Hi, we need a driverless stacker truck for warehouses and small factories that move pallets around the clock and can't staff the night shift. It picks loads off the floor, drives them across the building and puts them into racking. Rating is 1,400 kg at a 500 mm load centre with a 3 m lift. The loads stand on 1200 x 800 pallets to EN 13698-1, mostly taken from the long side and sometimes from the end, so tell me what it may carry then. Forks have to hang on a standard ISO 2328 class 2 carriage. We expect to build 150 a year.

The floors are indoor, dry, level concrete. The charging room has a door 1.2 m wide and 2.6 m high, which the empty truck must get through; the loaded routes are wider. Keep it under 2.8 m long, forks included, and let it turn round inside a 3.2 m circle with a pallet aboard. The customers' service hoists take 3,000 kg, so the empty truck must stay under that. I want at least 1.2 m/s on open runs and a full lift in under 40 s. It should run an eight-hour shift on 24 V, which is what the chargers give, and dock for charging by itself. No wires or markers in the floor. It works among people, so ISO 3691-4 applies.

We have plate cutting, folding, welding, painting, sawing and ordinary CNC machines in house. Around us are suppliers for castings, forgings, gears, extrusions, moulded and formed plastics, printed parts, rubber, springs, hydraulics and circuit boards. Use whichever suit.

The designer's answer:

**What the load does to a short truck**

The rated load sits 500 mm ahead of the fork face, and that face is 185 mm ahead of the load axle. The tipping moment is 1,400 x 0.685 = 959 kg m. Taken by its end, a pallet has its centre at 600 mm, and the same moment allows 959 / 0.785 = 1,220 kg. I rate that case at 1,200 kg.

**Legs beside the pallet, or weight behind it**

Legs outside a 1,200 mm pallet would make the truck too wide for the charging-room door. Wheels under the forks would meet the pallet's bottom boards, which run across the forks when it is taken from the long side. So the load is balanced by weight. Two load wheels stand at the mast's foot, and one driven, steered wheel stands 930 mm behind them on the centre line.

That wheel turns 90 degrees each way, so the truck pivots about the middle of its load axle. The far corner of an end-on pallet then sweeps sqrt(1,385² + 400²) = 1,442 mm. Fork tips and bumper stay inside that.

More steel would cost hoist capacity, so it lies as far back as the hood allows. Seventeen flame-cut slabs, about 915 kg by volume, fill the space around the drive. Cast iron is about 8 % lighter for the same room and needs patterns. I estimate 1,590 kg on the drive wheel when empty: 1,590 x 0.93 = 1,479 kg m, or 1.5 times the load's moment.

**Reaching 3 m from under a 2.6 m door**

A single-stage mast would stand over 3 m tall. Two stages stand 2,085 mm high. Two 40 mm rams behind the rails push the inner stage 1,500 mm, and leaf chains double that at the forks, whose top reaches 3,060 mm.

With about 207 kg of carriage and 205 kg of inner mast, the rams carry (2 x 1,607 + 205) x 9.81 = 33.5 kN. On 2,513 mm² that is 133 bar, against a relief at 180. The pump's 7.5 l/min moves the rams 50 mm/s and the forks 100 mm/s, so a full lift takes 30 s.

The rails are 120 x 60 x 15 channel in S355. The load acts 762 mm ahead of the chains: 1,400 x 9.81 x 0.762 / 2 over a section modulus of 98,400 mm³ gives 53 MPa per rail from the load alone. Bending of the flanges under the rollers comes on top and is to be tested.

The mast tilts 2 degrees forward and 4 back on spherical bearings. The load's moment about them is 1,400 x 9.81 x 0.635 = 8.7 kN m. Two 40/25 cylinders pulling 0.67 m higher give about 16 kN m after friction.

**Driving, steering and stopping on three wheels**

The motor gives 9.5 x 28 x 0.92 = 245 N m at a 250 mm wheel, or 1,960 N. Rolling at 2 % of 4,050 kg takes about 800 N. Top speed is 1.4 m/s.

The wheel scrubs hardest when the truck is empty: 0.6 x 15.6 kN x 90/4 mm = 210 N m. The servo, its 35:1 gearbox and a 123:20 gear pair give 430 N m. A crossed roller bearing carries the gearbox.

Under load the drive wheel keeps only 1,590 - 959/0.93 = 560 kg. With a grip of 0.5 it alone would need 1.4² / (2 x 0.5 x 9.81 x 560/4,050) = 1.4 m to stop from full speed, and more as braking takes weight off it. Each load wheel therefore holds a disc brake of up to 175 N m; the pair gives 3.3 kN at the floor. I estimate that 6.4 kN would tip the laden truck with its forks at 600 mm. These brakes take their current on a ramp from a buffered supply.

A load wheel carries (2,650 + 1,400 - 560) / 2 = 1,745 kg on a tyre good for 2,100. It is 210 mm across, and its front stands 80 mm behind the fork face.

**Seeing past a moving mast**

The navigation lidar stands on a post, with its window at 2,150 to 2,178 mm. The inner mast's top tie crosses that height during a lift, so loads travel with the rams out 200 mm and the tie above the window. The inner rails and pulley hangers still hide narrow sectors ahead.

Two safety scanners watch from the rear corners, 162 mm above the floor. A third stands on the tie between the legs at 142 mm and looks under the raised forks. It is fixed to the frame, so mast tilt does not move its plane. All three planes lie below the 200 mm lying test piece.

**Plate, bar and formed sheet for 150 trucks**

Frame and mast are welded from laser-cut and flame-cut plate and sawn channel; at this volume castings would not repay their patterns. The drive carrier is never welded. Its bearing seat and both servo-post seats are milled in one set-up, which fixes the gear centres, and it stands on four shims.

Pins, hubs and pulleys are turned. The gear ring and pinion are hobbed in 42CrMo4 and hardened. Side panels are cut and folded sheet. Hood, deck and console are vacuum formed in ABS, which needs one tool each, draft and trimmed edges. The small curved shield is sintered nylon, with no tool.

Forks, motors, gearbox, cylinders, power pack, battery, brakes, bearings, sensors and controllers are bought.

**Leads that cross two moving stages**

The lift hoses end at the outer mast, so they only follow its tilt. Two 13 mm cables serve the carriage over a sheave on the inner mast, and saddles hold them on both sides of it. The drive motor's leads hang in a slack loop for steering. A steel duct carries the motor leads over the battery.

**Building it and getting back in**

The frame is welded and painted first. Load wheels, complete with brakes and axles, enter from below. The side slabs go in, then the drive unit comes from behind and is lowered between them, and the tail weight closes the gap. Power pack and controllers follow. The assembled mast is craned in and pinned, then come forks, battery, controls and covers.

For service, either side door lifts off. The battery rolls out to the right on two roller tracks. The hood's four screws are reached through the doors; it then lifts 24 mm and draws off aft.

**Check against the brief**

- Volume, 150 a year: not shown. The processes suit it, but the welding and machining hours for about three trucks a week have to be worked out against your shops.
- 1,400 kg at 500 mm: met in static moment, 1.5 times by estimate; tilt-table test to follow. End-on pallets: 1,200 kg.
- 3 m lift: met, 3,000 mm of travel. Under 40 s: met, 30 s.
- Pallets and carriage: met. The forks are 40 mm thick and 750 mm over their edges; three notches further in, 515 mm over their edges, they fit the pallet's end and its long side too. They are moved by hand, so for unstaffed nights with both kinds they stay at that setting. From the long side they are first raised about 25 mm, because at their lowest their underside is 20 mm up and the pallet's bottom boards are 22 mm thick. The carriage is 407 mm high, class 2. Under a pallet taken from its long side the 1,070 mm forks stand out 270 mm at the far side, so racks and stacks need that room behind. Please tell me whether your customers' have it; if not, the forks must be shorter.
- Door, 1,200 x 2,600 mm: met, 1,080 mm wide and 2,190 mm high.
- Length, under 2,800 mm: met, 2,495 mm.
- Turning circle, 3.2 m: met, 2.88 m with an end-on pallet.
- Empty mass: met by estimate. The specification carries the sum of the groups, 2,650 kg, which leaves 350 kg to the hoists' limit. The first truck must be weighed.
- 1.2 m/s: met on open runs, 1.4 m/s. With the forks leading, they must be at least 400 mm up. Lower down they hide the front scanner, and that direction stays at 0.3 m/s.
- Eight hours on 24 V: to be tested. 270 Ah allows an average of 24 x 270 / 8 = 810 W.
- Self-charging and marker-free driving: to be tested. The rear contacts take 100 A.
- ISO 3691-4: missed, with two known gaps, and still to be tested. The side rails and their trim hide a strip along each flank from the scanners, about 260 mm wide at the leg's nose. Each start therefore follows 2 s of sounder and lamps, and pivots and the first 1.5 m stay at 0.3 m/s. With low forks leading, the front scanner is hidden and no other safety sensor watches the floor ahead. Neither sounder nor low speed stops the truck for a person it can't see, so both places need person detection before release, which the model doesn't have. Its kind and place have to be worked out: beside the leg only 28 mm are left within the truck's width, and these scanners are 100 mm across. Ahead, it must see the floor past the lowered fork bar and past a pallet.

The other weak spot is height. With the forks up, the laden truck tips at an estimated 8 % of its weight. Above 600 mm the mast must lean back at least 1 degree, the truck creeps at 0.3 m/s, and only the drive wheel brakes. This stays open: before release, braking at full height has to be worked out with the mast's sag, and the tilt-table test must include the rated load at 3 m.

design.py (build123d, millimetres) builds the pieces and their assembly, and ends with product, the parts list, where each made piece names the folder of its shop programs. Its other words: bodies: what moves as one, the first standing still; joins: how the copies of a body hold; joints: a tree, each at 0 in the pose drawn; after: joints that move first; holds_by: the pair that keeps a setting, or hand, or load; lifts_off: kept on by its weight, or free to be pulled out; stops: copies that meet at the end of a range; loops: pins that close a linkage; couples: gears, screws, belts and cables; rolls: how it runs on the floor; cables: drawn only; order: each copy with the way it comes from, and how far; show: about six seconds of the product at work; along: threaded on before the wire is fixed; carries: the load of its use; yearly: how many are made in a year; spec: the ratings, loads, sizes and flows of such a product; drives: what moves each axis; tools: tool points with their payload; unit: two parts of one bought reducer or screw. Part 1 of 5:

FILE: design.py
"""Driverless counterbalanced stacker, 1,400 kg at a 500 mm load centre, 3 m lift. The forks point along +x."""
import functools
import math

from build123d import *


SIDES = (-1, 1)  # right, left
UP, DOWN, FORE, AFT, LEFT, RIGHT = (0, 0, 1), (0, 0, -1), (1, 0, 0), (-1, 0, 0), (0, 1, 0), (0, -1, 0)
BELOW, ABOVE = (Align.CENTER, Align.CENTER, Align.MAX), (Align.CENTER, Align.CENTER, Align.MIN)
PITCH = {3: 0.5, 4: 0.7, 5: 0.8, 6: 1, 8: 1.25, 10: 1.5, 12: 1.75, 16: 2, 20: 2.5}  # ISO 261 coarse
CLEARANCE = {3: 3.4, 4: 4.5, 5: 5.5, 6: 6.6, 8: 9, 10: 11, 12: 13.5, 16: 17.5, 20: 22}  # ISO 273 medium
CAP_HEAD = {3: 5.5, 4: 7, 5: 8.5, 6: 10, 8: 13, 10: 16, 12: 18, 16: 24}  # ISO 4762
HEX_KEY = {3: 2.5, 4: 3, 5: 4, 6: 5, 8: 6, 10: 8, 12: 10, 16: 14}
NUT, THIN_NUT = {16: (24, 14.8), 20: (30, 18)}, {16: (24, 8)}  # ISO 4032 and ISO 4035: across flats, height
SUNK_HEAD = 2.24  # ISO 10642, in diameters
PLATE, THIN_PLATE, THICK_PLATE, LEAD_IN = 20, 15, 25, 0.3

# Body in plan: rear face, half of its flat, where the facets would meet the sides, half width, corner radius
BODY_REAR, BODY_FLAT, BODY_CORNER, BODY_HALF, BODY_RADIUS = -1190, 245, -1080, 480, 160
BODY_FRONT = -255
WAIST = 405  # top of the dark sides
LEAN = 3  # the sides lean in above the waist

# Frame
FLOOR_Z, FLOOR_T = 95, 10
SILL = FLOOR_Z + FLOOR_T
FRONT_WALL_X, FRONT_WALL_T, FRONT_WALL_TOP = -314, 12, 1055
MID_WALL_X, MID_WALL_TOP = -780, 1100
BAY_REAR, BAY_FRONT, FRONT_FACE = MID_WALL_X + PLATE / 2, FRONT_WALL_X - FRONT_WALL_T / 2, FRONT_WALL_X + FRONT_WALL_T / 2
SIDE_REAR = -810
SIDE_INNER = BODY_HALF - THIN_PLATE
DRIVE_PLATE_Z, DRIVE_PLATE_T = 310, 40
DRIVE_TOP = DRIVE_PLATE_Z + DRIVE_PLATE_T
WELL_RADIUS, WELL_WALL_Y = 172, 200
RAIL_Z, RAIL_TOP, TOP_RAIL_Y, GUSSET_Y, GUSSET_REAR = 915, 1000, 329.5, 410, -462
WAY_D, LOW_WAY, HOSE_WAY, MAST_WAY = 50, (420, 250), (0, 300), (35, 930)  # cable holes in the bulkheads: size, and y, z of each
WELL_WAY, RISER, RISER_D = (-1125, 160), (-395, 0), 90
SHELF_WINDOW = (150, 600, 30)  # between the battery's tracks
TOW_EYE_AT, TOW_EYE_D = (250, 1055), 40  # in the mid wall, behind the hood
DECK_PROPS, DECK_PROP_W = (135, 331, 395), 26
DRIVE_HOLE_R, DRIVE_HOLE_FLAT = 169, 135  # the gearbox and its wheel pass through
DRIVE_WINDOW = ((128, 395, 10), (128, 800), (150, 822), (150, 980, 30), (50, 980), (50, 1078, 15))  # the steering servo rises in it; the motor's leads pass at its widest

# Legs and load wheels
LEG_TOP, LEG_NOSE, LEG_CHIN, LEG_KNEE, LEG_T = 227, 60, 70, (-222, -184), 12
SIDE_RAIL_REAR, CHEEK_LAP = -930, 270  # the outer cheek laps onto the side rail
OUTER_CHEEK_Y, INNER_CHEEK_Y = BODY_HALF + PLATE + LEG_T / 2, 366
LEG_INNER, CHEEK_UNDERCUT = INNER_CHEEK_Y - LEG_T / 2, 8  # the inner cheek's nose is cut back for the fork's lower hook
LEG_TIE_X, LEG_TIE_TOP = (0, 42), LEG_CHIN + PLATE  # ahead of the tilting mast's foot, under the carriage
AXLE_X, LOAD_WHEEL_D, LOAD_WHEEL_W = -35, 210, 120
AXLE_Z = LOAD_WHEEL_D / 2
LOAD_WHEEL_Y = (OUTER_CHEEK_Y + INNER_CHEEK_Y) / 2
AXLE_D, AXLE_FLATS, AXLE_SLOT, AXLE_PLAY, AXLE_HOLE = 35, 28, 28.4, 1, 8
AXLE_L, AXLE_SHOULDERS = OUTER_CHEEK_Y - INNER_CHEEK_Y + LEG_T, OUTER_CHEEK_Y - INNER_CHEEK_Y - LEG_T - 2 * AXLE_PLAY
AXLE_KEY, AXLE_KEY_DEPTH, LEAD_GROOVE = (50, 10, 8), 5, (5, 9.5, -10)  # DIN 6885; the groove's width, floor and inner end
LEAD_NOTCH = (50, 12)  # in the inner cheek: its reach ahead of the axle's centre, and its height
CIRCLIP_GROOVE, CIRCLIP_SLOT, CIRCLIP_T = 33, 1.6, 1.5  # DIN 471
LOAD_HUB_D, HUB_BORE, HUB_ROOM, WHEEL_SPAN = 170, 126, 76, 116  # the brake's room, and the length over the bearings
HUB_COVER_D, HUB_COVER_T, HUB_COVER_BOSS, HUB_COVER_PCD, HUB_COVER_SCREWS = 160, 10, 96, 142, 6
BRAKE_MAGNET, BRAKE_DISC_D, BRAKE_CUP_T = (122, 25), 110, 8
BRAKE_PIN, BRAKE_PIN_PCD, BRAKE_PINS = (8, 28), 96, 3
WHEEL_BEARING, PULLEY_BEARING = (AXLE_D, 72, 17), (AXLE_D, 72, 27)  # 6207 and 3207
SLIP, PRESS, TREAD_BOND = 0.04, 0.02, 0.1  # play of a pin, tightness of a bearing's seat, and a tread's bonding coat, on the diameter

# Steered drive unit
STEER_X, STEER_RANGE = -965, 90
DRIVE_WHEEL_D, DRIVE_WHEEL_W, RIM_D, RIM_BORE, RIM_PILOT, RIM_WEB, RIM_PCD = 250, 90, 200, 170, 50, (5, 20), 85
DRIVE_Z = DRIVE_WHEEL_D / 2
SLEW_BORE, SLEW_TRACK, SLEW_D, SLEW_H, SLEW_PCD_IN, SLEW_PCD_OUT, SLEW_SINK, SLEW_HOLES = 160, 227.5, 295, 35, 184, 270, 10.8, 12  # crossed roller bearing, size 228
SLEW_SEAT, SLEW_HOLE, SLEW_STEP = 210, 242, 2  # each seat bears on its own ring only
SLEW_PILOT = SLEW_D + 0.15  # milled; its play changes the gears' backlash by 0.07 at most
BED_X, BED_HALF, BED_T, BED_SHIM, BED_PITCH, SEAT_DEPTH = (-1127, -792), 160, 30, 2, 284, 3  # the unit's carrier stands on four shims
BED_Z = DRIVE_TOP + BED_SHIM
BED_TOP = BED_Z + BED_T
SLEW_Z = BED_TOP - SEAT_DEPTH
GEAR_PIN, GEAR_PIN_DEPTH = (10, 60), 15
MODULE, RING_TEETH, PINION_TEETH, BACKLASH, GEAR_W = 2.5, 123, 20, 0.15, 30
GEAR_Z = SLEW_Z + SLEW_STEP + SLEW_H
GEAR_SPIGOT, MOTOR_PILOT = 8, 110
PINION_X = STEER_X + MODULE * (RING_TEETH + PINION_TEETH) / 2
PINION_BORE, KEY_W, KEY_TOP = 20, 6, 12.8  # DIN 6885 keyway
MOTOR_Z, MOTOR_D, MOTOR_L, MOTOR_FLANGE, MOTOR_PCD = GEAR_Z + GEAR_W, 186, 233, (230, 12), 208
BRAKE_H, ARMATURE_TOP, RELEASE_PCD, RELEASE_GAP = 48.4, 24, 92, 2
LAYSHAFT_Y, SPUR_RATIO, BEVEL_RATIO, SPUR_Z = 88, 4, 7, (268, 294)
SERVO_PLATE_Z, SERVO_PLATE_T, SERVO_PLATE_HALF, SERVO_PILOT, SERVO_FLANGE, SERVO_PCD = MOTOR_Z + 8, 12, 124, 60, (112, 12), 96
SERVO_POST_D, SERVO_POST_R, SERVO_POST_ANGLE = 32, 180, 35
SERVO_Z = SERVO_PLATE_Z + SERVO_PLATE_T
ZERO_SWITCH_AT, ZERO_SWITCH_THREAD = (-832, 52), (-14, 27)  # over a screw head on the gear ring when the wheel runs straight

# Counterweight: slabs beside the drive motor, as (rear, half width) of each size
SLAB_T, SLAB_COUNT, SLAB_INNER, LOWER_SLAB, UPPER_SLAB = 100, 3, 168, (-1146, 448), (-1090, 432)
SLAB_RODS, ROD_L = ((-860, 370), (-1000, 250)), 660
SLAB_LEDGE = DRIVE_TOP + SLAB_COUNT * SLAB_T
TAIL_X, TAIL_T, TAIL_Z, TAIL_EAR, TAIL_SCREW_Y = -1117, 50, (465, 750), (225, 50), 196  # the tail weight hangs behind the motor, by two ears on the lower slabs
STACK_TOP = DRIVE_TOP + 2 * SLAB_COUNT * SLAB_T
# Two more layers lie under the drive plate, cut back for the scanners and their leads. With them the truck restores 1.5 times the rated load's moment.
SILL_WEIGHT = ((MID_WALL_X - PLATE / 2, WELL_WALL_Y + PLATE / 2), (MID_WALL_X - PLATE / 2, 385), (-850, 440, 20), (-1038, 440, 6), (-971, 373, 6), (-1036, 308, 6), (-1090, 362, 6),
               (-1090, WELL_WALL_Y + PLATE / 2))

# Mast
MAST_X, MAST_HALF, MAST_Z, MAST_TOP = -85, 355, 100, 2085
CHANNEL_D, CHANNEL_W, CHANNEL_T = 120, 60, 15
MAST_REAR, MAST_FRONT = MAST_X - CHANNEL_D / 2, MAST_X + CHANNEL_D / 2
STAGE_STEP = 65  # from a stage's outer face to the next one's
INNER_HALF = MAST_HALF - STAGE_STEP
CHEEK_Y = INNER_HALF - STAGE_STEP - PLATE / 2
STROKE, CARRYING_LIFT = 1500, 200  # loads are carried with the top tie above the lidar's window, also with the mast tilted fully back
TOP_TIE_T, TOP_TIE_REAR, TOP_TIE_BEAM, TOP_TIE_HALF, TOP_TIE_WING, TOP_TIE_TIP = 80, -245, 50, 415, 218, -48
TOP_TIE_Z = MAST_TOP - TOP_TIE_T
UPPER_TIE_Z, UPPER_TIE_X, UPPER_TIE_HALF, ANCHOR_PLATE = 1735, (-248, -190), 378, 30
BRACE_Z, BRACE_X, BRACE_HALF, BRACE_NOTCH_X = 1000, (-222, -170), 400, -196
UPPER_BRACE_Z, UPPER_BRACE_X, UPPER_BRACE_T = 1058, (-220, -170), 12
RIB_X, RIB_T, RIB_Z = (-80, -30), 6, (350, TOP_TIE_Z - 10)
CROSS_TIE_HALF, CROSS_TIE_H, CROSS_TIE_Z = 250, 90, (MAST_Z + 5, 1130)
GUARD_AT, GUARD_R, GUARD_T, GUARD_INNER = (-178, 303), 52, 3, 250
GUARD_H = TOP_TIE_Z - UPPER_TIE_Z - ANCHOR_PLATE - 6
HOOP_Z, HOOP_REAR, HOOP_FRONT, HOOP_D, HOOP_R = 1160, -243, -90, 12, 25
RAM_AT, RAM_D, BARREL_D, BARREL_TOP = (-183, 290), 40, 55, 1790
RAM_PORT_Z, RAM_PORT_ANGLE, HOSE_LEAD = MAST_Z + 60, 45, 110  # a barrel's port looks aft and inward, so that its hose comes in on a wide bend
ROLLER, STUB_SPIGOT, STUB_COLLAR, PAD_T, PAD_FLOOR, PAD_SHIM = (40, 89.7, 26), (25, 12), (50, 10), 12.7, 3, 1
STAGE_ROLLER_Z, CARRIAGE_ROLLER_Z = (165, 525), (185, 535)
PULLEY_AT, CHAIN_Y, CHAIN_R, CHAIN_D = (-167, 1900), 183, 55, 12
PULLEY_D, PULLEY_W, PULLEY_RIM = 120, 32, 3.5
PULLEY_PIN_D, SPACER_D, SPACER_T, PULLEY_PLAY = 25, 44, 4, 2
PULLEY_GAP = PULLEY_BEARING[2] + 2 * SPACER_T + PULLEY_PLAY
KEEPER_W, KEEPER_DEPTH = 8.4, 2  # groove for the pin's set screw
CHAIN_KEEPER_D, CHAIN_KEEPER_R, CHAIN_KEEPER_ANGLE = 16, 74, 100  # 6 from the pulley's rims, less than a chain's plate
HANGER_Z = PULLEY_AT[1] - 40
SHEAVE_R, SHEAVE_D, SHEAVE_W, SHEAVE_BORE, SHEAVE_CABLE = 90, 196, 34.5, 16.2, 13
PULLEY_PIN_L = PULLEY_GAP + 2 * THIN_PLATE + 2
SHEAVE_FACE = CHAIN_Y - PULLEY_GAP / 2 - THIN_PLATE - 2
SHEAVE_Y = -(SHEAVE_FACE - SHEAVE_W / 2 - 0.25)
ANCHOR_BLOCK_Z, ANCHOR_L, ANCHOR_HEAD, ANCHOR_WASHER, SPLIT_PIN_D, SPLIT_PIN_Z = 210, 120, 40, (17, 30, 3), 4, -110
TAKE_UP = (30, 35)  # free thread under the anchors' heads, on the mast and on the carriage: 3.5 % of a chain, which is worn out at 3 %
OVERTRAVEL, STOP_SCREW_Z = (15, 25), 126  # the carriage hangs clear of its stops at both ends of the rams' stroke
FOOT_RECESS, FOOT_NOTCH = (-60, 64), (50, 20)  # the foot swings clear of the front scanner; the foot tie's notch lies over the leads
SADDLE_T, SADDLE_PITCH, SADDLE_GRIP = 1.5, 50, 0.6  # screwed home, a saddle squeezes its cables' sheaths
SADDLE_LIFT = (SHEAVE_CABLE - SADDLE_GRIP) / 2
CABLE_BRACKET_AT, CABLE_BRACKET_SIZE, JUNCTION_Z, JUNCTION_PITCH, GLAND_Y, SENSOR_GLAND_Y = (-70, 290), (8, 30), 150, 94, 14, 22
WIRE_EYE_T, WIRE_Y, WIRE_OFFSET, WIRE_OUTLET = 4, 112, 12, 98  # the height encoder's wire rises plumb to the carriage, ahead of all ties
WIRE_X = CABLE_BRACKET_AT[0] - WIRE_EYE_T / 2

# Tilt
PIVOT, TILT_RANGE, STACKING_TILT = (15, 290), (-4, 2), -1
PIVOT_D, BUSH_D, BUSH_L, BALL_D, BALL_L = 40, 62, 22, 53, 28  # ISO 12240-1 spherical plain bearing GE 40
PIVOT_Y, PIVOT_LUG_H = MAST_HALF + THICK_PLATE - BUSH_L / 2, (84, 100)  # at its tail, which dips toward the leg, and at its bearing
PIVOT_SHANK, PIVOT_GAP, BOSS_SHIM = 50, 3, 3  # the pin's shoulder spans the gap to the bearing
BOSS_D, BOSS_T, BOSS_PCD = 110, 12, 76
BLOCK_T, BLOCK_X, BLOCK_TOP = 40, (-50, 60), 362
BLOCK_Y = PIVOT_Y + BALL_L / 2 + PIVOT_GAP + BLOCK_T / 2
TILT_Y, TILT_Z, TILT_REAR, TILT_FRONT = 368.5, 960, -520, -185
TILT_PIN_D, TILT_PIN_HEAD, TILT_PIN_PCD, TILT_PLAY = 20, (56, 6), 40, 2
TILT_BORE, TILT_ROD, TILT_TUBE, TILT_CLOSED, TILT_STROKE, TILT_EYE, TILT_EYE_W = 40, 25, 50, 289, 70, 40, 25  # the stroke's ends are the tilt's
TILT_LUG_Y = (TILT_Y - 23, TILT_Y + 23)
TILT_OUT = TILT_FRONT - TILT_REAR - TILT_CLOSED

# Carriage to ISO 2328 class 2 A, and forks. As set they enter an EN 13698-1 pallet's long side; three notches further in, at 196, its end
FORK_FACE, FORK_L, FORK_W, FORK_T, FORK_Z, FORK_Y, FORK_H, FORK_HEEL = 150, 1070, 122, 40, 20, 314, 540, 25
FORK_TAPER, FORK_TAPER_ANGLE, FORK_UPSET = 230, 5, 50
BAR_T, BAR_H, BAR_HALF, LOWER_BAR_HALF, BAR_Z, CARRIAGE_H = 30, 100, 440, 370, FORK_Z + 76, 407  # the lower bar passes just ahead of the load wheels
BAR_FRONT = FORK_FACE - FORK_T
BAR_TOP = BAR_Z + CARRIAGE_H
LIP_T, LIP_H, LIP_ANGLE, NOTCH_W, NOTCH_COUNT = 16, 13, 20, 16, 17
LIP_ROOT, HOOK_SEAT = LIP_T + LIP_H * math.tan(math.radians(LIP_ANGLE)), LIP_T + 0.3
HOOK_T, HOOK_W, HOOK_H, HOOK_TOE, LATCH_X, LATCH_D = 40, 90, 38, 12, -14, 18
DUCT, DUCT_WALL, DUCT_R, DUCT_X, DUCT_Z, TIP_SENSOR_X, TIP_SENSOR_L = 20, 2, 3, (30, 935), FORK_Z + 13, 940, 60
PALLET_SENSOR, PALLET_SENSOR_Z = (30, 40, 80), 70  # it looks at the edge of the pallet's deck
REST_X, REST_HALF, REST_TOP, REST_FOOT, REST_RAIL, REST_W, REST_T, REST_R = 135, 460, 955, 440, 625, 30, 10, 60
REST_PITCH, REST_BARS = 135, 6

# Covers
SKIRT_T, SKIRT_HALF, SKIRT_TOP, SKIRT_CREASE = 3, BODY_HALF - 0.5, 372, 7
SKIRT_PLAY, SKIRT_HOLE, SKIRT_WASHER, SKIRT_SHIM = 3, 11, (6.4, 17, 3), (30, 35, 9)  # it seats on the rear plate and two shims, and stands clear of the rest of the frame
BAND_T, BAND_Z, BAND_TOP, SEAM_X = 2, 308, 374, -980
SCANNER_AT, SCANNER_D, SCANNER_NOTCH, SCANNER_BRACKET_T, SCANNER_BRACKET_W = (-1124, 461), 100, (25, 74, 233), 5, 76
SCANNER_BASE_H, SCANNER_WINDOW, SCANNER_H = 32, (36, 66), 80  # the corner scanners' plane lies 162 above the floor, the front one's 142; ISO 3691-4 has a lying test piece of 200
SCANNER_PCD, SCANNER_FEET, SCANNER_SHIM = 64, 3, (5.3, 10, 1)  # each is levelled on three shims
SCANNER_Z, FRONT_SCANNER_Z = SILL + SCANNER_BRACKET_T + SCANNER_SHIM[2], LEG_TIE_TOP + SCANNER_SHIM[2]
SCANNER_REACH, FRONT_SCANNER_X = 142, 14  # from a corner scanner to its bracket's screws; the front scanner stands on the frame and looks under the raised forks
LAMP_Z, LAMP_H, LAMP_T = 249, 18, 6
SLOT_HALF, SLOT_TOP = 106, 135
BUMPER_PLAN, EDGE_W, EDGE_Z, EDGE_H, CARRIER_T, BUMPER_END = (-1275, 255, -1160, 540, 120), 25, 78, 22, 8, -290
TRIM = ((-937, 227), (-550, 227), (-533, 205), (-533, 172), (-743, 172), (-818, 102), (-938, 102), (-970, 148))
TRIM_T = 3
HOOD_WALL, HOOD_EDGE, HOOD_DRAFT = 3.5, -816, 2.6
# Hood rows: height, rear face, inset from the side panel's face, where the corner begins, its depth, the scoop's edge, its depth, the spine's depth
HOOD_ROWS = ((320, -1186, 9, 146, 212, 126, 0, 0), (485, -1179, 3.5, 176, 186, 126, 0, 0), (660, -1165, 3.5, 205, 154, 126, 0, 0),
             (790, -1146, 3.5, 220, 134, 126, 0, 0), (850, -1135, 3.5, 228, 126, 132, 12, 2), (930, -1118, 3.5, 244, 114, 146, 22, 21),
             (1020, -1095, 3.5, 268, 100, 176, 22, 21), (1090, -1068, 3.5, 295, 86, 208, 20, 19), (1140, -1026, 3.5, 318, 74, 240, 15, 14),
             (1167, -952, 9, 338, 62, 268, 9, 8), (1178, -820, 26, 345, 50, 288, 2, 2), (1181, -770, 40, 345, 40, 290, 0, 0))
SPINE_HALF, SPINE_SLOPE, SCOOP_SLOPE = 60, 22, 34
SHIELD_Z, SHIELD_HALF, SHIELD_T, STRIP_Z, STRIP_W, BOND = (948, 1132), (58, 150), 3, (495, 835), 22, 0.2
HOOD_LUG_Z, HOOD_LUG_L, HOOD_LUG_T, HOOD_LUG_W, HOOD_SCREW_Y, HOOD_LIFT = (520, 975), 90, 12, 30, 12, 24
DECK_TOP, DECK_FOOT, DECK_REAR, DECK_FLAT, DECK_FRONT, DECK_R, DECK_EDGE, DECK_NOSE, DECK_WALL = 1178, 1020, -813, -695, -277, 1050, 26, 18, 5.6
STOP_AT, GAUGE_AT, GAUGE_CUT, VENT_X, VENT_L, VENT_W, VENT_PITCH, VENT_COUNT = (-778, 363), (-785, -220), (28, 96), -705, 116, 8, 128, 4
PANEL_T, PANEL_FLANGE = 2, 25
PANEL_FRONT, PANEL_RAKE, PANEL_FOLD = -256, 3.3, 590
DOOR_X, DOOR_V, DOOR_LAP = (-758, -420), (25, 595, 550), 6  # rear, front; sill, rear top, front top
LATCH_AT, LATCH_SIZE, LATCH_R, LATCH_DEPTH, LOCK_V = (-620, 480), (76, 106), 30, 16, 20
DOOR_SLOPE = (DOOR_V[2] - DOOR_V[1]) / (DOOR_X[1] - DOOR_X[0])
LATCH_ROOM = DOOR_V[1] + DOOR_SLOPE * (LATCH_AT[0] - DOOR_X[0]) - LATCH_AT[1]  # from the latch's middle up to the opening's edge
DOOR_BUTTON_X, DOOR_BUTTON_V, DOOR_BUTTON_D, DOOR_LIFT = (-700, -480), DOOR_V[0] - 6, 12, 18
PLUG_D, PLUG_SQUARE, CAM_W, CAM_Z, CAM_TURN, BRACKET_V, BRACKET_Z = 18, 10, 22, (-22, -17), 90, -25, (-26, -24)  # behind the latch

# Post, head and console
POST_X, POST_SIZE, POST_WALL, POST_R, POST_TOP = -772, (60, 120), 5, 10, 2005
SHELF_SIZE, POST_FOOT_T, POST_CAP_T = (110, 210), 12, 12
POST_FOOT_Z = MID_WALL_TOP + THIN_PLATE
POST_Z, POST_REAR = POST_FOOT_Z + POST_FOOT_T, POST_X - POST_SIZE[0] / 2
POST_WAY_Z, CAMERA_Z = 1150, 1805
HEAD_X, HEAD_HALF, HEAD_H, HEAD_LEAN, HEAD_R, HEAD_T, HEAD_PLATE_T = (-892, -688), 128, 135, 5, 25, 2.5, 8
LIDAR_X, LIDAR_SIZE, LIDAR_WINDOW, LIDAR_CAP = -785, 104, 28, 12
LIDAR_WINDOW_Z = POST_TOP + HEAD_H + 10  # the whole window stands above the guard
LIDAR_TOP = LIDAR_WINDOW_Z + LIDAR_WINDOW + LIDAR_CAP
CONSOLE_Z, CONSOLE_H, CONSOLE_HALF, CONSOLE_FRONT, CONSOLE_RAKE, CONSOLE_R, CONSOLE_WALL = 1255, 360, 187, -918, 5.5, 16, 3.3
CONSOLE_DRAFT, CONSOLE_BACK_T, CONSOLE_FLANGE, CLAMP_T, GROMMET_HOLE, GASKET_T, GASKET_FITTED = 3, 4, 26, 2, 25, 2, 1.4
SCREEN_V, SCREEN_SIZE, SCREEN_R, SCREEN_DEPTH, BUTTON_V, BUTTON_PITCH, BUTTON_COUNT = 212, (290, 236), 7, 36, 42, 63, 5
KEY_AT, KEY_DEPTH = (-845, 1313), 45
PANEL_HOLE = 22.5  # IEC 60947-5-1

# Supply and controls
BATTERY_X, BATTERY_HALF, BATTERY_Z, BATTERY_TOP, PULL_EYE_Z = (-720, -470), 360, WAIST + 30, 875, 560  # it rolls out over the door's sill
TRACK_W, TRACK_T, TRACK_INSET, TRACK_GUIDE, TRACK_ROLLER_D, TRACK_AXLE_D, TRACK_PITCH, TRACK_COUNT = 44, 3, 17.5, 15, 24, 8, 130, 6
BATTERY_ANGLE, BATTERY_ANGLE_T, BATTERY_ANGLE_L = 60, 6, 150
PLUG_X, CHARGE_PLUG_X, PLUG_Z, PLUG_DEPTH = (-570, -480), (-700, -620), (660, 800), 45
PLUG_LEAD_X = (-680, -640, -526, -509, -492)  # charge plug: minus, plus; main plug: minus, plus, CAN
PUMP_AT, PUMP_Z, PUMP_SPIGOT, TANK_INLET = (-392, 175), 650, 96, (-20, 135, -22)
POWER_PLATE_Y, POWER_PLATE_Z, POWER_PLATE_T = (-315, -30), (440, 890), 10
POWER_FACE = BAY_FRONT - POWER_PLATE_T
POWER_UNITS = {"Traction controller": (-120, 790, 150, 150, 65), "Pump controller": (-120, 620, 150, 150, 65), "Steering controller": (-257, 780, 90, 140, 45),
               "Main contactor": (-257, 620, 70, 110, 70), "Second contactor": (-257, 500, 70, 110, 70), "Precharge relay": (-120, 500, 110, 40, 30)}  # y, z, width, height, depth
BATTERY_STOP_X, BATTERY_STOP_TOP, BATTERY_STOP_T = (-680, -500), 800, 8  # behind the left door
BATTERY_STOP_FACE = BATTERY_HALF + 1 + BATTERY_STOP_T
FUSE_X, FUSE_FACE, FUSE_WAY_X, FUSE_WAY_Z = -440, -GUSSET_Y - PLATE / 2, -380, (485, 640)  # on the right gusset, between the plug and the contactors
FUSES = {"Main fuse": (FUSE_X, 615, 40, 150, 32), "Steering fuse": (FUSE_X, 485, 30, 90, 25), "Control fuse": (FUSE_X, 745, 30, 90, 25)}  # x, z, width, height, depth
CASED_UNITS = {**POWER_UNITS, **FUSES}
FILLER_AT, FILLER_D, FILLER_L, FILLER_HOSE = (-545, 775), 44, 70, 19
TRAY_X, TRAY_T = (-705, -400), 6
TRAY_TOP = RAIL_TOP + TRAY_T
LEAD_DUCT_X, LEAD_DUCT_Y, LEAD_DUCT_W, LEAD_DUCT_FLOOR, LEAD_DUCT_T, LEAD_DUCT_FLANGE, LEAD_DUCT_PITCH = (-710, -460), -90, 100, 945, 2.5, 25, 190
TIE_SLOT, TIE_SLOT_PITCH = (14, 6), 32  # for cable ties
TRAY_UNITS = {"Computer": (-615, 190, 150, 220, 60), "Safety controller": (-630, -20, 120, 180, 70), "Converter": (-640, -210, 100, 180, 40),
              "Network switch": (-460, 230, 80, 120, 30), "Sounder": (-460, 90, 60, 90, 35), "Brake buffer": (-475, -8, 100, 90, 55)}  # x, y, length, width, height
BOARD_AT, BOARD_SIZE, BOARD_T, BOARD_INSET, BOARD_LIFT = (-480, -140), (100, 160), 1.6, 5, 8
FAN_AT, FAN_SIZE, FAN_T, FAN_PITCH = (-245, 965), 120, 25, 105
HEIGHT_ENCODER_AT, TILT_SENSOR_AT = (WIRE_X - WIRE_OFFSET, WIRE_Y), (-190, -80)


def side_y(z):
    """Half width of the body over its side panels."""
    return BODY_HALF - (z - WAIST) * math.tan(math.radians(LEAN))


def console_y(x):
    return CONSOLE_HALF + (x - CONSOLE_FRONT) * math.tan(math.radians(CONSOLE_DRAFT))


def spot(x, y, z, way=UP):
    """A place whose own z points that way."""
    return Plane((x, y, z), x_dir=LEFT if way[0] else FORE, z_dir=way).location


def pair(x, y, z):
    return [Pos(x, s * y, z) for s in SIDES]


def outward(x, y, z):
    return [spot(x, s * y, z, (0, s, 0)) for s in SIDES]


def ring(place, pcd, count, start=0):
    return [place * Rot(0, 0, start + 360 * k / count) * Pos(pcd / 2, 0, 0) for k in range(count)]


def corners(place, dx, dy):
    return [place * Pos(a * dx / 2, b * dy / 2, 0) for a in SIDES for b in SIDES]


STEER = Pos(STEER_X, 0, 0)
DRIVE_WHEEL = spot(STEER_X, 0, DRIVE_Z, LEFT)
MOTOR = Pos(STEER_X, 0, MOTOR_Z)
BRAKE = MOTOR * Pos(0, 0, MOTOR_L)
LOAD_WHEELS = outward(AXLE_X, LOAD_WHEEL_Y, AXLE_Z)
PINION = Pos(PINION_X, 0, GEAR_Z) * Rot(0, 0, 180 / PINION_TEETH)
BED_FEET = corners(Pos(STEER_X, 0, BED_Z), BED_PITCH, BED_PITCH)
GEAR_HOLES = ring(Pos(STEER_X, 0, MOTOR_Z - SLEW_SINK), SLEW_PCD_IN, SLEW_HOLES)  # the first takes a dowel
GEAR_PIN_AT = Pos(SLEW_PCD_IN / 2, 0, 0)
SERVO_POSTS = pair(STEER_X + SERVO_POST_R * math.cos(math.radians(SERVO_POST_ANGLE)), SERVO_POST_R * math.sin(math.radians(SERVO_POST_ANGLE)), SLEW_Z)
SERVO_POST_L = SERVO_PLATE_Z + SEAT_DEPTH - SLEW_Z
PULLEYS = outward(PULLEY_AT[0], CHAIN_Y, PULLEY_AT[1])
STUBS = [p for y, heights in ((INNER_HALF, STAGE_ROLLER_Z), (INNER_HALF - STAGE_STEP, CARRIAGE_ROLLER_Z)) for z in heights for p in outward(MAST_X, y, z)]
BOSSES = outward(PIVOT[0], BLOCK_Y + BLOCK_T / 2 + BOSS_SHIM, PIVOT[1])
REAR_PINS = outward(TILT_REAR, GUSSET_Y + PLATE / 2, TILT_Z)
FRONT_PINS = outward(TILT_FRONT, TILT_LUG_Y[1] + THIN_PLATE / 2, TILT_Z)
FORKS = pair(FORK_FACE, FORK_Y, FORK_Z)
FORK_LATCH = Pos(LATCH_X - FORK_T, 0, BAR_TOP - FORK_Z + HOOK_H)
DUCT_FACES, SENSOR_FACES = ([spot(FORK_FACE, s * (FORK_Y - FORK_W / 2 - DUCT), z, (0, -s, 0)) for s in SIDES] for z in (DUCT_Z, FORK_Z + FORK_T - DUCT / 2 - 2))
SCANNERS = [Pos(SCANNER_AT[0], s * SCANNER_AT[1], SCANNER_Z) * Rot(0, 0, s * 135) for s in SIDES]
FRONT_SCANNER = Pos(FRONT_SCANNER_X, 0, FRONT_SCANNER_Z)
SCANNER_SHIMS = [q for p in (*SCANNERS, FRONT_SCANNER) for q in ring(p * Pos(0, 0, -SCANNER_SHIM[2]), SCANNER_PCD, SCANNER_FEET, 60)]
SKIRT_FIXINGS = corners(spot(BODY_REAR, 0, 200, AFT), 294, 160) + outward(-850, SKIRT_HALF, DRIVE_PLATE_Z + DRIVE_PLATE_T / 2)
SKIRT_SHIMS = [p * Pos(0, 0, -SKIRT_T) * Rot(0, 0, 180 * (s > 0)) for s, p in zip(SIDES, SKIRT_FIXINGS[4:])]
PANELS = [Pos(0, s * BODY_HALF, WAIST) * Rot(90 + s * LEAN, 0, 0) for s in SIDES]  # x along the truck, y up the panel
CONSOLE_FACE = Pos(CONSOLE_FRONT, 0, CONSOLE_Z) * Rot(0, CONSOLE_RAKE, 0) * Plane((0, 0, 0), x_dir=RIGHT, z_dir=AFT).location
BUTTONS = [CONSOLE_FACE * Pos((k - (BUTTON_COUNT - 1) / 2) * BUTTON_PITCH, BUTTON_V, 0) for k in range(BUTTON_COUNT)]
STOPS = pair(*STOP_AT, DECK_TOP)
KEY_SWITCH = Pos(KEY_AT[0], -console_y(KEY_AT[0]), KEY_AT[1]) * Rot(0, 0, -CONSOLE_DRAFT) * Rot(90, 0, 0)
POWER_PLACES = {**{name: spot(POWER_FACE, y, z, AFT) for name, (y, z, *_) in POWER_UNITS.items()}, **{name: spot(x, FUSE_FACE, z, RIGHT) for name, (x, z, *_) in FUSES.items()}}
FILLER = spot(FILLER_AT[0], BATTERY_STOP_FACE, FILLER_AT[1], LEFT)
TRACKS = [Pos(x - s * TRACK_INSET, 0, WAIST) * Rot(0, 0, 180 * (s > 0)) for s, x in zip(SIDES, BATTERY_X)]
TRACK_AXLES = [spot(0, (k - (TRACK_COUNT - 1) / 2) * TRACK_PITCH, BATTERY_Z - WAIST - TRACK_ROLLER_D / 2, FORE) for k in range(TRACK_COUNT)]
BATTERY_KEEPER = Pos(sum(BATTERY_X) / 2, -BATTERY_HALF, WAIST) * Rot(0, 0, 180)
TRAY_PLACES = {name: Pos(x, y, TRAY_TOP) for name, (x, y, *_) in TRAY_UNITS.items()}
BOARD = Pos(*BOARD_AT, TRAY_TOP + BOARD_LIFT)
BOARD_HOLES = [Pos(s * (BOARD_SIZE[0] / 2 - BOARD_INSET), k * (BOARD_SIZE[1] / 2 - BOARD_INSET), 0) for s in SIDES for k in (-1, 0, 1)]
# The board's terminals: which edge, and where along it
TERMINALS = {"supply": (-1, -62), "right tip": (-1, -47), "left tip": (-1, -32), "pallet": (-1, -17), "zero": (-1, 19), "gauge": (-1, 38), "computer": (-1, 58),
             "valves": (1, -50), "fan": (1, -18), "lamps": (1, 16), "sounder": (1, 34), "battery": (1, 56)}
TERMINAL_X = 43
FAN = spot(BAY_FRONT, *FAN_AT, AFT)
HOOD_SEATS = [Pos(MID_WALL_X - PLATE / 2, s * side_y(z), z) * Rot(s * LEAN + (s < 0) * 180, 0, 0) for z in HOOD_LUG_Z for s in SIDES]  # on the mid wall's rear face, y outward
HOOD_FLANK = HOOD_ROWS[1][2] + HOOD_WALL + BOND / 2 - (MID_WALL_X - PLATE / 2 - HOOD_EDGE) * math.tan(math.radians(HOOD_DRAFT))
HOOD_LUGS = [p * Pos(0, -HOOD_FLANK, 0) * Rot(0, 0, HOOD_DRAFT) for p in HOOD_SEATS]
ANCHOR_TOPS = (UPPER_TIE_Z + ANCHOR_PLATE, ANCHOR_BLOCK_Z + ANCHOR_PLATE)
ANCHORS = [p for way, z in zip((-1, 1), ANCHOR_TOPS) for p in pair(PULLEY_AT[0] + way * CHAIN_R, CHAIN_Y, z)]
ANCHOR_STUDS = [p * Pos(0, 0, TAKE_UP[k // 2]) for k, p in enumerate(ANCHORS)]
SPLIT_PIN = Plane((0, 8, SPLIT_PIN_Z), x_dir=FORE, z_dir=LEFT).location
RODS = [p for x, y in SLAB_RODS for p in pair(x, y, STACK_TOP)]
SADDLES = [spot(x, SHEAVE_Y, z, AFT) for x, z in ((BRACE_NOTCH_X, BRACE_Z + THICK_PLATE / 2), (UPPER_TIE_X[0], UPPER_TIE_Z + ANCHOR_PLATE / 2), CABLE_BRACKET_AT)]
JUNCTION = spot(BAR_FRONT - BAR_T, SHEAVE_Y, JUNCTION_Z, AFT)
WIRE_EYE = spot(CABLE_BRACKET_AT[0], WIRE_Y, CABLE_BRACKET_AT[1], AFT)
LOWER_BAR = Pos(BAR_FRONT, 0, BAR_Z) * Rot(180, 0, 0)
VENTS = [(VENT_X, (k - (VENT_COUNT - 1) / 2) * VENT_PITCH) for k in range(VENT_COUNT)]
FUSE_WAYS = [spot(FUSE_WAY_X, FUSE_FACE, z, RIGHT) for z in FUSE_WAY_Z]
WALL_WAYS = [spot(BAY_REAR, s * LOW_WAY[0], LOW_WAY[1], FORE) for s in SIDES] + [spot(WELL_WAY[0], s * (WELL_WALL_Y - PLATE / 2), WELL_WAY[1], (0, -s, 0)) for s in SIDES] + FUSE_WAYS
FRONT_WAYS = [spot(FRONT_FACE, *way, FORE) for way in (HOSE_WAY, MAST_WAY)]
LEAD_DUCT = Pos(sum(LEAD_DUCT_X) / 2, LEAD_DUCT_Y, RAIL_TOP)


def on_panel(side, x, v, out=0):
    """A place on a side panel's face, with its z outward."""
    return PANELS[side > 0] * Pos(x, v, -side * out) * Rot(0, 180 * (side > 0), 0)


LATCHES = [on_panel(s, *LATCH_AT) for s in SIDES]
SCREEN = CONSOLE_FACE * Pos(0, SCREEN_V, GASKET_FITTED)
SCREEN_CLAMPS = [SCREEN * Pos(0, s * 50, 0) for s in SIDES]  # VESA 200 x 100
GROMMETS = [spot(POST_REAR + POST_SIZE[0], 0, POST_WAY_Z, FORE), spot(POST_REAR, 0, CONSOLE_Z + SCREEN_V, AFT)]

# Screws by their job: standard, diameter, length, and the places of the faces they bear on. Those that go into metal take medium threadlocker.
SCREWS = {
    "Skirt screw": ("ISO7380", 6, 20, [p * Pos(0, 0, SKIRT_WASHER[2]) for p in SKIRT_FIXINGS]),
    "Bumper screw": ("ISO4762", 8, 16, [spot(x, s * y, FLOOR_Z - CARRIER_T, DOWN) for x, y in ((-1158, 160), (-980, 445), (-670, 445), (-360, 445)) for s in SIDES]),
    "Charger screw": ("ISO4762", 6, 30, [spot(-1153, s * 85, FLOOR_Z - CARRIER_T, DOWN) for s in SIDES]),
    "Bracket screw": ("ISO4762", 5, 16, [p * spot(-SCANNER_REACH, s * 24, FLOOR_Z - SCANNER_Z, DOWN) for p in SCANNERS for s in SIDES]),
    "Scanner screw": ("ISO4762", 5, 16, [p * spot(0, 0, -SCANNER_BRACKET_T, DOWN) for p in SCANNER_SHIMS[:-SCANNER_FEET]]),
    "Front scanner screw": ("ISO4762", 5, 30, [p * spot(0, 0, -PLATE, DOWN) for p in SCANNER_SHIMS[-SCANNER_FEET:]]),
    "Axle screw": ("ISO4762", 6, 40, [spot(AXLE_X, s * y, AXLE_Z - AXLE_FLATS / 2, DOWN) for s in SIDES for y in (INNER_CHEEK_Y, OUTER_CHEEK_Y)]),
    "Cover screw": ("ISO10642", 6, 20, [q for p in LOAD_WHEELS for q in ring(p * spot(0, 0, -LOAD_WHEEL_W / 2, DOWN), HUB_COVER_PCD, HUB_COVER_SCREWS)]),
    "Tail screw": ("ISO4762", 12, 70, pair(TAIL_X, TAIL_SCREW_Y, SLAB_LEDGE + TAIL_EAR[1])),
    "Release screw": ("ISO4762", 6, 35, ring(BRAKE * Pos(0, 0, BRAKE_H + RELEASE_GAP), RELEASE_PCD, 2, 90)),
    "Lead duct screw": ("ISO4762", 4, 8, corners(LEAD_DUCT * spot(0, 0, -LEAD_DUCT_T, DOWN), LEAD_DUCT_PITCH, LEAD_DUCT_W + 2 * LEAD_DUCT_FLANGE - 18)),
    "Carrier screw": ("ISO4762", 16, 65, [p * Pos(0, 0, BED_T) for p in BED_FEET]),
    "Ring screw": ("ISO4762", 10, 45, ring(Pos(STEER_X, 0, SLEW_Z + SLEW_H - SLEW_SINK), SLEW_PCD_OUT, SLEW_HOLES, 15)),
    "Gear screw": ("ISO4762", 10, 70, GEAR_HOLES[1:]),
    "Motor screw": ("ISO4762", 8, 25, ring(Pos(STEER_X, 0, MOTOR_Z + MOTOR_FLANGE[1]), MOTOR_PCD, 4, 45)),
    "Zero mark screw": ("ISO4762", 5, 10, [Pos(*ZERO_SWITCH_AT, MOTOR_Z)]),
    "Wheel screw": ("ISO4762", 12, 30, ring(spot(STEER_X, RIM_WEB[0], DRIVE_Z, RIGHT), RIM_PCD, 5)),
    "Servo screw": ("ISO4762", 6, 20, ring(Pos(PINION_X, 0, SERVO_Z + SERVO_FLANGE[1]), SERVO_PCD, 4)),
    "Servo plate screw": ("ISO4762", 12, 110, [p * Pos(0, 0, SERVO_Z - SLEW_Z) for p in SERVO_POSTS]),
    "Pinion screw": ("ISO4762", 8, 16, [spot(PINION_X, 0, GEAR_Z - 2, DOWN)]),
    "Track screw": ("ISO7380", 6, 12, [p * Pos(0, s * 2 * TRACK_PITCH, TRACK_T) for p in TRACKS for s in SIDES]),
    "Battery screw": ("ISO4762", 12, 20, [BATTERY_KEEPER * Pos(s * 50, 36, BATTERY_ANGLE_T) for s in SIDES]),
    "Keeper screw": ("ISO4762", 10, 20, [BATTERY_KEEPER * spot(s * 20, BATTERY_ANGLE_T, 45, LEFT) for s in SIDES]),
    "Filler screw": ("ISO4762", 5, 12, [FILLER * Pos(s * 31, 0, 4) for s in SIDES]),
    "Pump screw": ("ISO4762", 10, 30, corners(spot(FRONT_FACE, PUMP_AT[1], PUMP_Z + 40, FORE), 100, 44)),
    "Power plate screw": ("ISO4762", 8, 20, [spot(POWER_FACE, y, z, AFT) for y, z in ((-48, 458), (-200, 458), (-297, 872), (-217, 872))]),
    "Controller screw": ("ISO4762", 6, 16, [POWER_PLACES[name] * Pos(*((s * (w / 2 - 10), 0) if w > h else (0, s * (h / 2 - 10))), 8) for name, (_, _, w, h, _) in CASED_UNITS.items() for s in SIDES]),
    "Fan screw": ("ISO4762", 4, 35, corners(FAN * Pos(0, 0, FAN_T), FAN_PITCH, FAN_PITCH)),
    "Tray screw": ("ISO4762", 6, 16, corners(Pos(sum(TRAY_X) / 2, 0, TRAY_TOP), 260, 2 * TOP_RAIL_Y)),
    "Unit screw": ("ISO4762", 4, 10, [TRAY_PLACES[name] * Pos(0, s * (w / 2 - 8), 4) for name, (_, _, _, w, _) in TRAY_UNITS.items() for s in SIDES]),
    "Board screw": ("ISO4762", 3, 16, [BOARD * p * Pos(0, 0, BOARD_T) for p in BOARD_HOLES]),
    "Post screw": ("ISO4762", 8, 25, corners(Pos(POST_X, 0, POST_Z), 76, 170)),
    "Head screw": ("ISO10642", 6, 20, corners(Pos(POST_X, 0, POST_TOP + HEAD_PLATE_T), 26, 80)),
    "Lidar screw": ("ISO4762", 5, 12, corners(Pos(LIDAR_X, 0, POST_TOP + HEAD_PLATE_T + 5), 80, LIDAR_SIZE + 40)),
    "Console screw": ("ISO4762", 5, 10, corners(spot(POST_REAR - CONSOLE_BACK_T, 0, CONSOLE_Z + SCREEN_V, AFT), 70, 150)),
    "Hood screw": ("ISO4762", 5, 35, [p * spot(PLATE, -HOOD_SCREW_Y, 0, FORE) for p in HOOD_SEATS]),
    "Panel screw": ("ISO7380", 6, 20, [on_panel(s, x, v) for s in SIDES for x, heights in ((MID_WALL_X, (60, 360, 675)), (FRONT_WALL_X, (60, 360, 630))) for v in heights]),
    "Latch screw": ("ISO4762", 5, 10, [p * spot(0, v, z, DOWN) for p in LATCHES for v, z in ((BRACKET_V, BRACKET_Z[0]), (LOCK_V, CAM_Z[0]))]),
    "Screen screw": ("ISO4762", 4, 10, [p * spot(s * 100, 0, -SCREEN_DEPTH - CLAMP_T, DOWN) for p in SCREEN_CLAMPS for s in SIDES]),
    "Case screw": ("ISO7380", 4, 8, [Pos(x, s * console_y(x), CONSOLE_Z + v) * Rot(0, 0, s * CONSOLE_DRAFT) * Rot(-s * 90, 0, 0) for s in SIDES for x in [POST_REAR - 16] for v in (70, 290)]),
    "Boss screw": ("ISO10642", 8, 30, [q for p in BOSSES for q in ring(p * Pos(0, 0, BOSS_T), BOSS_PCD, 4, 45)]),
    "Pin screw": ("ISO4762", 6, 16, [q for p in REAR_PINS + FRONT_PINS for q in ring(p * Pos(0, 0, TILT_PIN_HEAD[1]), TILT_PIN_PCD, 2)]),
    "Pad screw": ("ISO4762", 8, 20, [p * Pos(0, 0, STUB_COLLAR[1] + ROLLER[2] + PAD_SHIM + PAD_FLOOR) for p in STUBS]),
    "Barrel screw": ("ISO4762", 12, 40, [spot(RAM_AT[0], s * RAM_AT[1], MAST_Z - THICK_PLATE, DOWN) for s in SIDES]),
    "Ram screw": ("ISO4762", 12, 80, pair(*RAM_AT, TOP_TIE_Z + 60)),
    "Pulley screw": ("ISO4026", 8, 20, [spot(PULLEY_AT[0], s * (CHAIN_Y - (PULLEY_GAP + THIN_PLATE) / 2), PULLEY_AT[1] - (PULLEY_PIN_D - SLIP) / 2 + KEEPER_DEPTH - 20, DOWN) for s in SIDES]),
    "Stop screw": ("ISO4762", 12, 16, [spot(MAST_REAR, s * CHEEK_Y, STOP_SCREW_Z, FORE) for s in SIDES]),
    "Encoder screw": ("ISO4762", 5, 16, [Pos(x, y + s * 48, MAST_Z + 4) for x, y in (HEIGHT_ENCODER_AT, TILT_SENSOR_AT) for s in SIDES]),
    "Saddle screw": ("ISO4762", 5, 10, [p * Pos(s * SADDLE_PITCH / 2, 0, SADDLE_T) for p in SADDLES for s in SIDES]),
    "Eye screw": ("ISO4762", 5, 12, [WIRE_EYE * Pos(0, 0, WIRE_EYE_T)]),
    "Pallet sensor screw": ("ISO4762", 5, 16, [spot(BAR_FRONT + 6, s * 12, PALLET_SENSOR_Z + 65, FORE) for s in SIDES]),
    "Junction screw": ("ISO4762", 5, 12, [JUNCTION * Pos(s * JUNCTION_PITCH / 2, 0, 4) for s in SIDES]),
    "Backrest screw": ("ISO4762", 10, 30, [p for z in (BAR_TOP - 80, BAR_TOP - 35) for p in outward(BAR_FRONT - BAR_T / 2, BAR_HALF + REST_T, z)]),
    "Duct screw": ("ISO4762", 5, 12, [p * Pos(x, 0, DUCT_WALL - DUCT) for p in DUCT_FACES for x in (90, 450, 810)]),
    "Sensor screw": ("ISO4762", 4, 30, [p * Pos(TIP_SENSOR_X + x, 0, 0) for p in SENSOR_FACES for x in (15, 45)]),
}


# ---------------------------------------------------------------- features that many pieces share

def holes(places, d, depth, above=0):
    """Plain holes down from each place."""
    with Locations(*[p * Pos(0, 0, above) for p in places]):
        Cylinder(d / 2, depth + above, align=BELOW, mode=Mode.SUBTRACT)


def seats(places, d, depth):
    """The same, with a lead-in."""
    holes(places, d, depth)
    with Locations(*places):
        Cone(d / 2, d / 2 + LEAD_IN, LEAD_IN, align=BELOW, mode=Mode.SUBTRACT)


def screw_places(name, frame):
    return [frame.inverse() * p for p in SCREWS[name][3]]


def tap_for(name, frame=Pos(), more=0):
    """Tapped holes for those screws, in a piece that stands at frame: three pitches deeper than their tips."""
    _, d, length, _ = SCREWS[name]
    holes(screw_places(name, frame), d, length + math.ceil(3 * PITCH[d] + 0.5) + more)


def clear_for(name, frame=Pos(), counterbore=0):
    """Clearance holes for those screws, with a countersink or a counterbore where the head is sunk."""
    standard, d, length, _ = SCREWS[name]
    places = screw_places(name, frame)
    holes(places, CLEARANCE[d], length)
    if counterbore:
        holes(places, CAP_HEAD[d] + 2, 0, counterbore)
    if standard == "ISO10642":
        with Locations(*places):
            Cone(d / 2, SUNK_HEAD * d / 2, (SUNK_HEAD - 1) * d / 2, align=BELOW, mode=Mode.SUBTRACT)


def block(x, y, z, radius=0, mode=Mode.ADD):
    """A box between those limits, with its upright edges rounded."""
    with BuildSketch(Plane.XY.offset(z[0])) as plan:
        with Locations((sum(x) / 2, sum(y) / 2)):
            RectangleRounded(x[1] - x[0], y[1] - y[0], radius) if radius else Rectangle(x[1] - x[0], y[1] - y[0])
    extrude(plan.sketch, z[1] - z[0], mode=mode)


def disc(d, z, at=(0, 0), mode=Mode.ADD):
    with Locations((*at, z[0])):
        Cylinder(d / 2, z[1] - z[0], align=ABOVE, mode=mode)


def about(size):
    return (-size / 2, size / 2)

def shape(*points):
    """A flat outline through corners (u, v) or (u, v, radius)."""
    with BuildSketch() as outline:
        turn = sum(a[0] * b[1] - a[1] * b[0] for a, b in zip(points, points[1:] + points[:1]))
        Polygon(*[p[:2] for p in (points if turn > 0 else points[::-1])], align=None)
        for u, v, radius in (p for p in points if len(p) > 2):
            fillet(outline.vertices().sort_by_distance((u, v, 0))[0], radius)
    return outline.sketch


def both_sides(*points):
    """The outline of a piece that is alike left and right, from its corners (x, y) on the left."""
    return shape(*points, *[(p[0], -p[1], *p[2:]) for p in reversed(points)])


def across(*points):
    """The same for an upright cross plate, from its corners (y, z) on the left."""
    return shape(*points, *[(-p[0], *p[1:]) for p in reversed(points)])


def turned(*points):
    """The section of a round piece, from corners (diameter, z)."""
    return Plane.XZ * shape(*[(d / 2, z) for d, z in points])


def plan(front, inset=0, sizes=(BODY_REAR, BODY_FLAT, BODY_CORNER, SKIRT_HALF, BODY_RADIUS), crease=SKIRT_CREASE):
    """The body's outline from above: a flat, two facets and two round corners."""
    rear, flat, corner, half, radius = sizes
    facet = math.atan2(corner - rear, half - flat)
    kink = (rear + inset, flat - inset * math.tan(facet / 2), *([crease - inset] if crease > inset else []))
    return both_sides(kink, (corner + inset * math.tan(math.pi / 4 - facet / 2), half - inset, radius - inset), (front, half - inset))


CORNER_CENTRE = (BODY_CORNER + BODY_RADIUS * math.tan(math.pi / 4 - math.atan2(BODY_CORNER - BODY_REAR, SKIRT_HALF - BODY_FLAT) / 2), SKIRT_HALF - BODY_RADIUS)


def gear_outline(teeth):
    """Involute teeth, 20 degrees, the first on +x."""
    pitch, pressure = MODULE * teeth / 2, math.radians(20)
    base, root, tip = pitch * math.cos(pressure), pitch - 1.25 * MODULE, pitch + MODULE
    involute = lambda a: math.tan(a) - a
    half = lambda r: (math.pi * MODULE / 2 - BACKLASH) / (2 * pitch) + involute(pressure) - involute(math.acos(min(base / r, 1)))
    radii = [max(base, root), (max(base, root) + pitch) / 2, pitch, (pitch + tip) / 2, tip]
    at = lambda r, angle: (r * math.cos(angle), r * math.sin(angle))
    with BuildLine() as tooth:
        for way in SIDES:
            Spline(*[at(r, way * half(r)) for r in radii])
            if base > root:
                Line(at(root, way * half(base)), at(base, way * half(base)))
        ThreePointArc(at(tip, -half(tip)), at(tip, 0), at(tip, half(tip)))
        Line(at(root, half(root)), at(root, 2 * math.pi / teeth - half(root)))
    return Face(Wire([edge.rotate(Axis.Z, 360 * k / teeth) for k in range(teeth) for edge in tooth.edges()]))


# ---------------------------------------------------------------- frame: one weldment of cut plate

def make_floor_plate():
    with BuildPart() as part:
        extrude(Pos(0, 0, FLOOR_Z) * plan(SIDE_REAR, SKIRT_T + SKIRT_PLAY), FLOOR_T)
        block((SIDE_REAR, FRONT_FACE), about(2 * BODY_HALF), (FLOOR_Z, SILL))
        holes([Pos(STEER_X, 0, SILL)], 2 * WELL_RADIUS, FLOOR_T)  # the drive wheel's well
        tap_for("Bumper screw")
        clear_for("Charger screw")
        clear_for("Bracket screw")
    return part.part


def wall_outline(top, deck_from):
    """A bulkhead: it stands between the sides, leans in behind the panels, and steps in for the deck."""
    edge = lambda z, less=0: (side_y(z) - (PANEL_T + less) / math.cos(math.radians(LEAN)), z)
    return across((SIDE_INNER, SILL), (SIDE_INNER, WAIST), edge(WAIST), edge(deck_from), edge(deck_from, DECK_WALL), edge(top, DECK_WALL))


def make_mid_wall():
    with BuildPart() as part:
        with BuildSketch(Plane.YZ.offset(MID_WALL_X)):
            add(wall_outline(MID_WALL_TOP, DECK_FOOT - 2))
            add(across(*DRIVE_WINDOW), mode=Mode.SUBTRACT)
            with Locations(*[(s * LOW_WAY[0], LOW_WAY[1]) for s in SIDES]):
                Circle(WAY_D / 2, mode=Mode.SUBTRACT)
            with Locations(*[(s * TOW_EYE_AT[0], TOW_EYE_AT[1]) for s in SIDES]):  # for the shackles of a tow strap or sling
                Circle(TOW_EYE_D / 2, mode=Mode.SUBTRACT)
            with Locations(*[(s * y, MID_WALL_TOP) for y in DECK_PROPS for s in SIDES]):  # fingers bear the deck beside the post and the stop buttons
                Rectangle(DECK_PROP_W, DECK_TOP - DECK_WALL - 0.5 - MID_WALL_TOP, align=(Align.CENTER, Align.MIN))
        extrude(amount=PLATE / 2, both=True)
        tap_for("Panel screw")
        clear_for("Hood screw")
    return part.part


def make_front_wall():
    with BuildPart() as part:
        with BuildSketch(Plane.YZ.offset(FRONT_WALL_X)):
            add(wall_outline(FRONT_WALL_TOP, DECK_FOOT - 2))
            with Locations(*[(s * INNER_CHEEK_Y, SILL) for s in SIDES]):  # the legs pass through
                Rectangle(LEG_T + 0.6, 2 * (LEG_TOP - SILL), mode=Mode.SUBTRACT)
            with Locations(*[(s * TILT_Y, TILT_Z - 3) for s in SIDES]):
                RectangleRounded(58, 92, 12, mode=Mode.SUBTRACT)
            with Locations(HOSE_WAY, MAST_WAY):
                Circle(WAY_D / 2, mode=Mode.SUBTRACT)
            with Locations(FAN_AT):
                Circle(FAN_SIZE / 2 - 5, mode=Mode.SUBTRACT)
        extrude(amount=FRONT_WALL_T / 2, both=True)
        clear_for("Pump screw")
        tap_for("Power plate screw")
        tap_for("Fan screw")
        tap_for("Panel screw")
    return part.part


def make_frame_side():
    with BuildPart() as part:
        block((SIDE_REAR, BODY_FRONT), about(THIN_PLATE), (SILL, WAIST))
    return part.part


def make_battery_shelf():
    with BuildPart() as part:
        block((BAY_REAR, BAY_FRONT), about(2 * SIDE_INNER), (WAIST - THIN_PLATE, WAIST))
        holes([Pos(*RISER, WAIST)], RISER_D, THIN_PLATE)
        with BuildSketch(Plane((sum(BATTERY_X) / 2, 0, WAIST))):
            RectangleRounded(*SHELF_WINDOW)
        extrude(amount=-THIN_PLATE, mode=Mode.SUBTRACT)
        tap_for("Battery screw")
        tap_for("Track screw", more=5)
    return part.part


def make_battery_stop():
    """Ends the battery's run, and carries the oil filler."""
    with BuildPart() as part:
        rear, front = BATTERY_STOP_X
        outline = shape((rear, WAIST), (front, WAIST), (front, BATTERY_STOP_TOP, 10), (2 * FILLER_AT[0] - front, BATTERY_STOP_TOP, 10))
        extrude(Plane.XZ.offset(-BATTERY_STOP_FACE) * outline, BATTERY_STOP_T)
        tap_for("Filler screw")
    return part.part


def make_drive_plate():
    with BuildPart() as part:
        extrude(Pos(0, 0, DRIVE_PLATE_Z) * plan(MID_WALL_X - PLATE / 2, SKIRT_T + SKIRT_PLAY), DRIVE_PLATE_T)
        for s in SIDES:  # the sides lap past its front corners
            block((SIDE_REAR - 2, MID_WALL_X), sorted((s * SIDE_INNER, s * BODY_HALF)), (DRIVE_PLATE_Z, DRIVE_TOP), mode=Mode.SUBTRACT)
        with BuildSketch(Plane((STEER_X, 0, DRIVE_TOP))):
            Circle(DRIVE_HOLE_R)
            split(bisect_by=Plane.YZ.offset(DRIVE_HOLE_FLAT), keep=Keep.BOTTOM)
        extrude(amount=-DRIVE_PLATE_T, mode=Mode.SUBTRACT)
        holes([p * Pos(0, 0, DRIVE_TOP - STACK_TOP) for p in RODS], 20, DRIVE_PLATE_T)
        tap_for("Carrier screw", more=5)
        tap_for("Skirt screw")
    return part.part


def make_rear_plate():
    with BuildPart() as part:
        rear, half = BODY_REAR + SKIRT_T, BODY_FLAT - 5
        outline = across((SLOT_HALF, SLOT_TOP), (SLOT_HALF, SILL), (half, SILL), (half, DRIVE_PLATE_Z))
        extrude(Plane.YZ.offset(rear) * outline, PLATE)
        tap_for("Skirt screw", more=5)
    return part.part


def make_well_wall():
    with BuildPart() as part:
        block((BODY_REAR + SKIRT_T + PLATE, MID_WALL_X - PLATE / 2), about(PLATE), (SILL, DRIVE_PLATE_Z))
        holes([spot(WELL_WAY[0], PLATE / 2, WELL_WAY[1], LEFT)], WAY_D, PLATE)  # for the charging leads
    return part.part


def make_side_rail():
    with BuildPart() as part:
        block((SIDE_RAIL_REAR, BODY_FRONT), about(PLATE), (SILL, LEG_TOP))
    return part.part


def cheek(rear, y, undercut=0):
    """The axle's square end comes from below into the slot, and is screwed against its roof."""
    with BuildPart() as part:
        half, roof = AXLE_SLOT / 2, AXLE_Z + AXLE_FLATS / 2
        slot = ((AXLE_X - half, LEG_CHIN, 3), (AXLE_X - half, roof), (AXLE_X + half, roof), (AXLE_X + half, LEG_CHIN, 3))
        extrude(Plane.XZ * shape((rear, SILL), (LEG_KNEE[0], SILL), (LEG_KNEE[1], LEG_CHIN), *slot, (LEG_NOSE - undercut, LEG_CHIN, 10), (LEG_NOSE, LEG_TOP), (rear, LEG_TOP)),
                LEG_T / 2, both=True)
        tap_for("Axle screw", Pos(0, y, 0))
    return part.part


def make_outer_cheek():
    return cheek(BODY_FRONT - CHEEK_LAP, OUTER_CHEEK_Y)


def make_inner_cheek():
    """The brake's lead turns forward in its notch, and comes out ahead of the tilting mast."""
    with BuildPart() as part:
        add(cheek(BAY_REAR, INNER_CHEEK_Y, CHEEK_UNDERCUT))
        with BuildSketch(Plane.XZ):
            with Locations((AXLE_X + LEAD_NOTCH[0] / 2, AXLE_Z)):
                SlotOverall(*LEAD_NOTCH)
        extrude(amount=LEG_T / 2, both=True, mode=Mode.SUBTRACT)
    return part.part
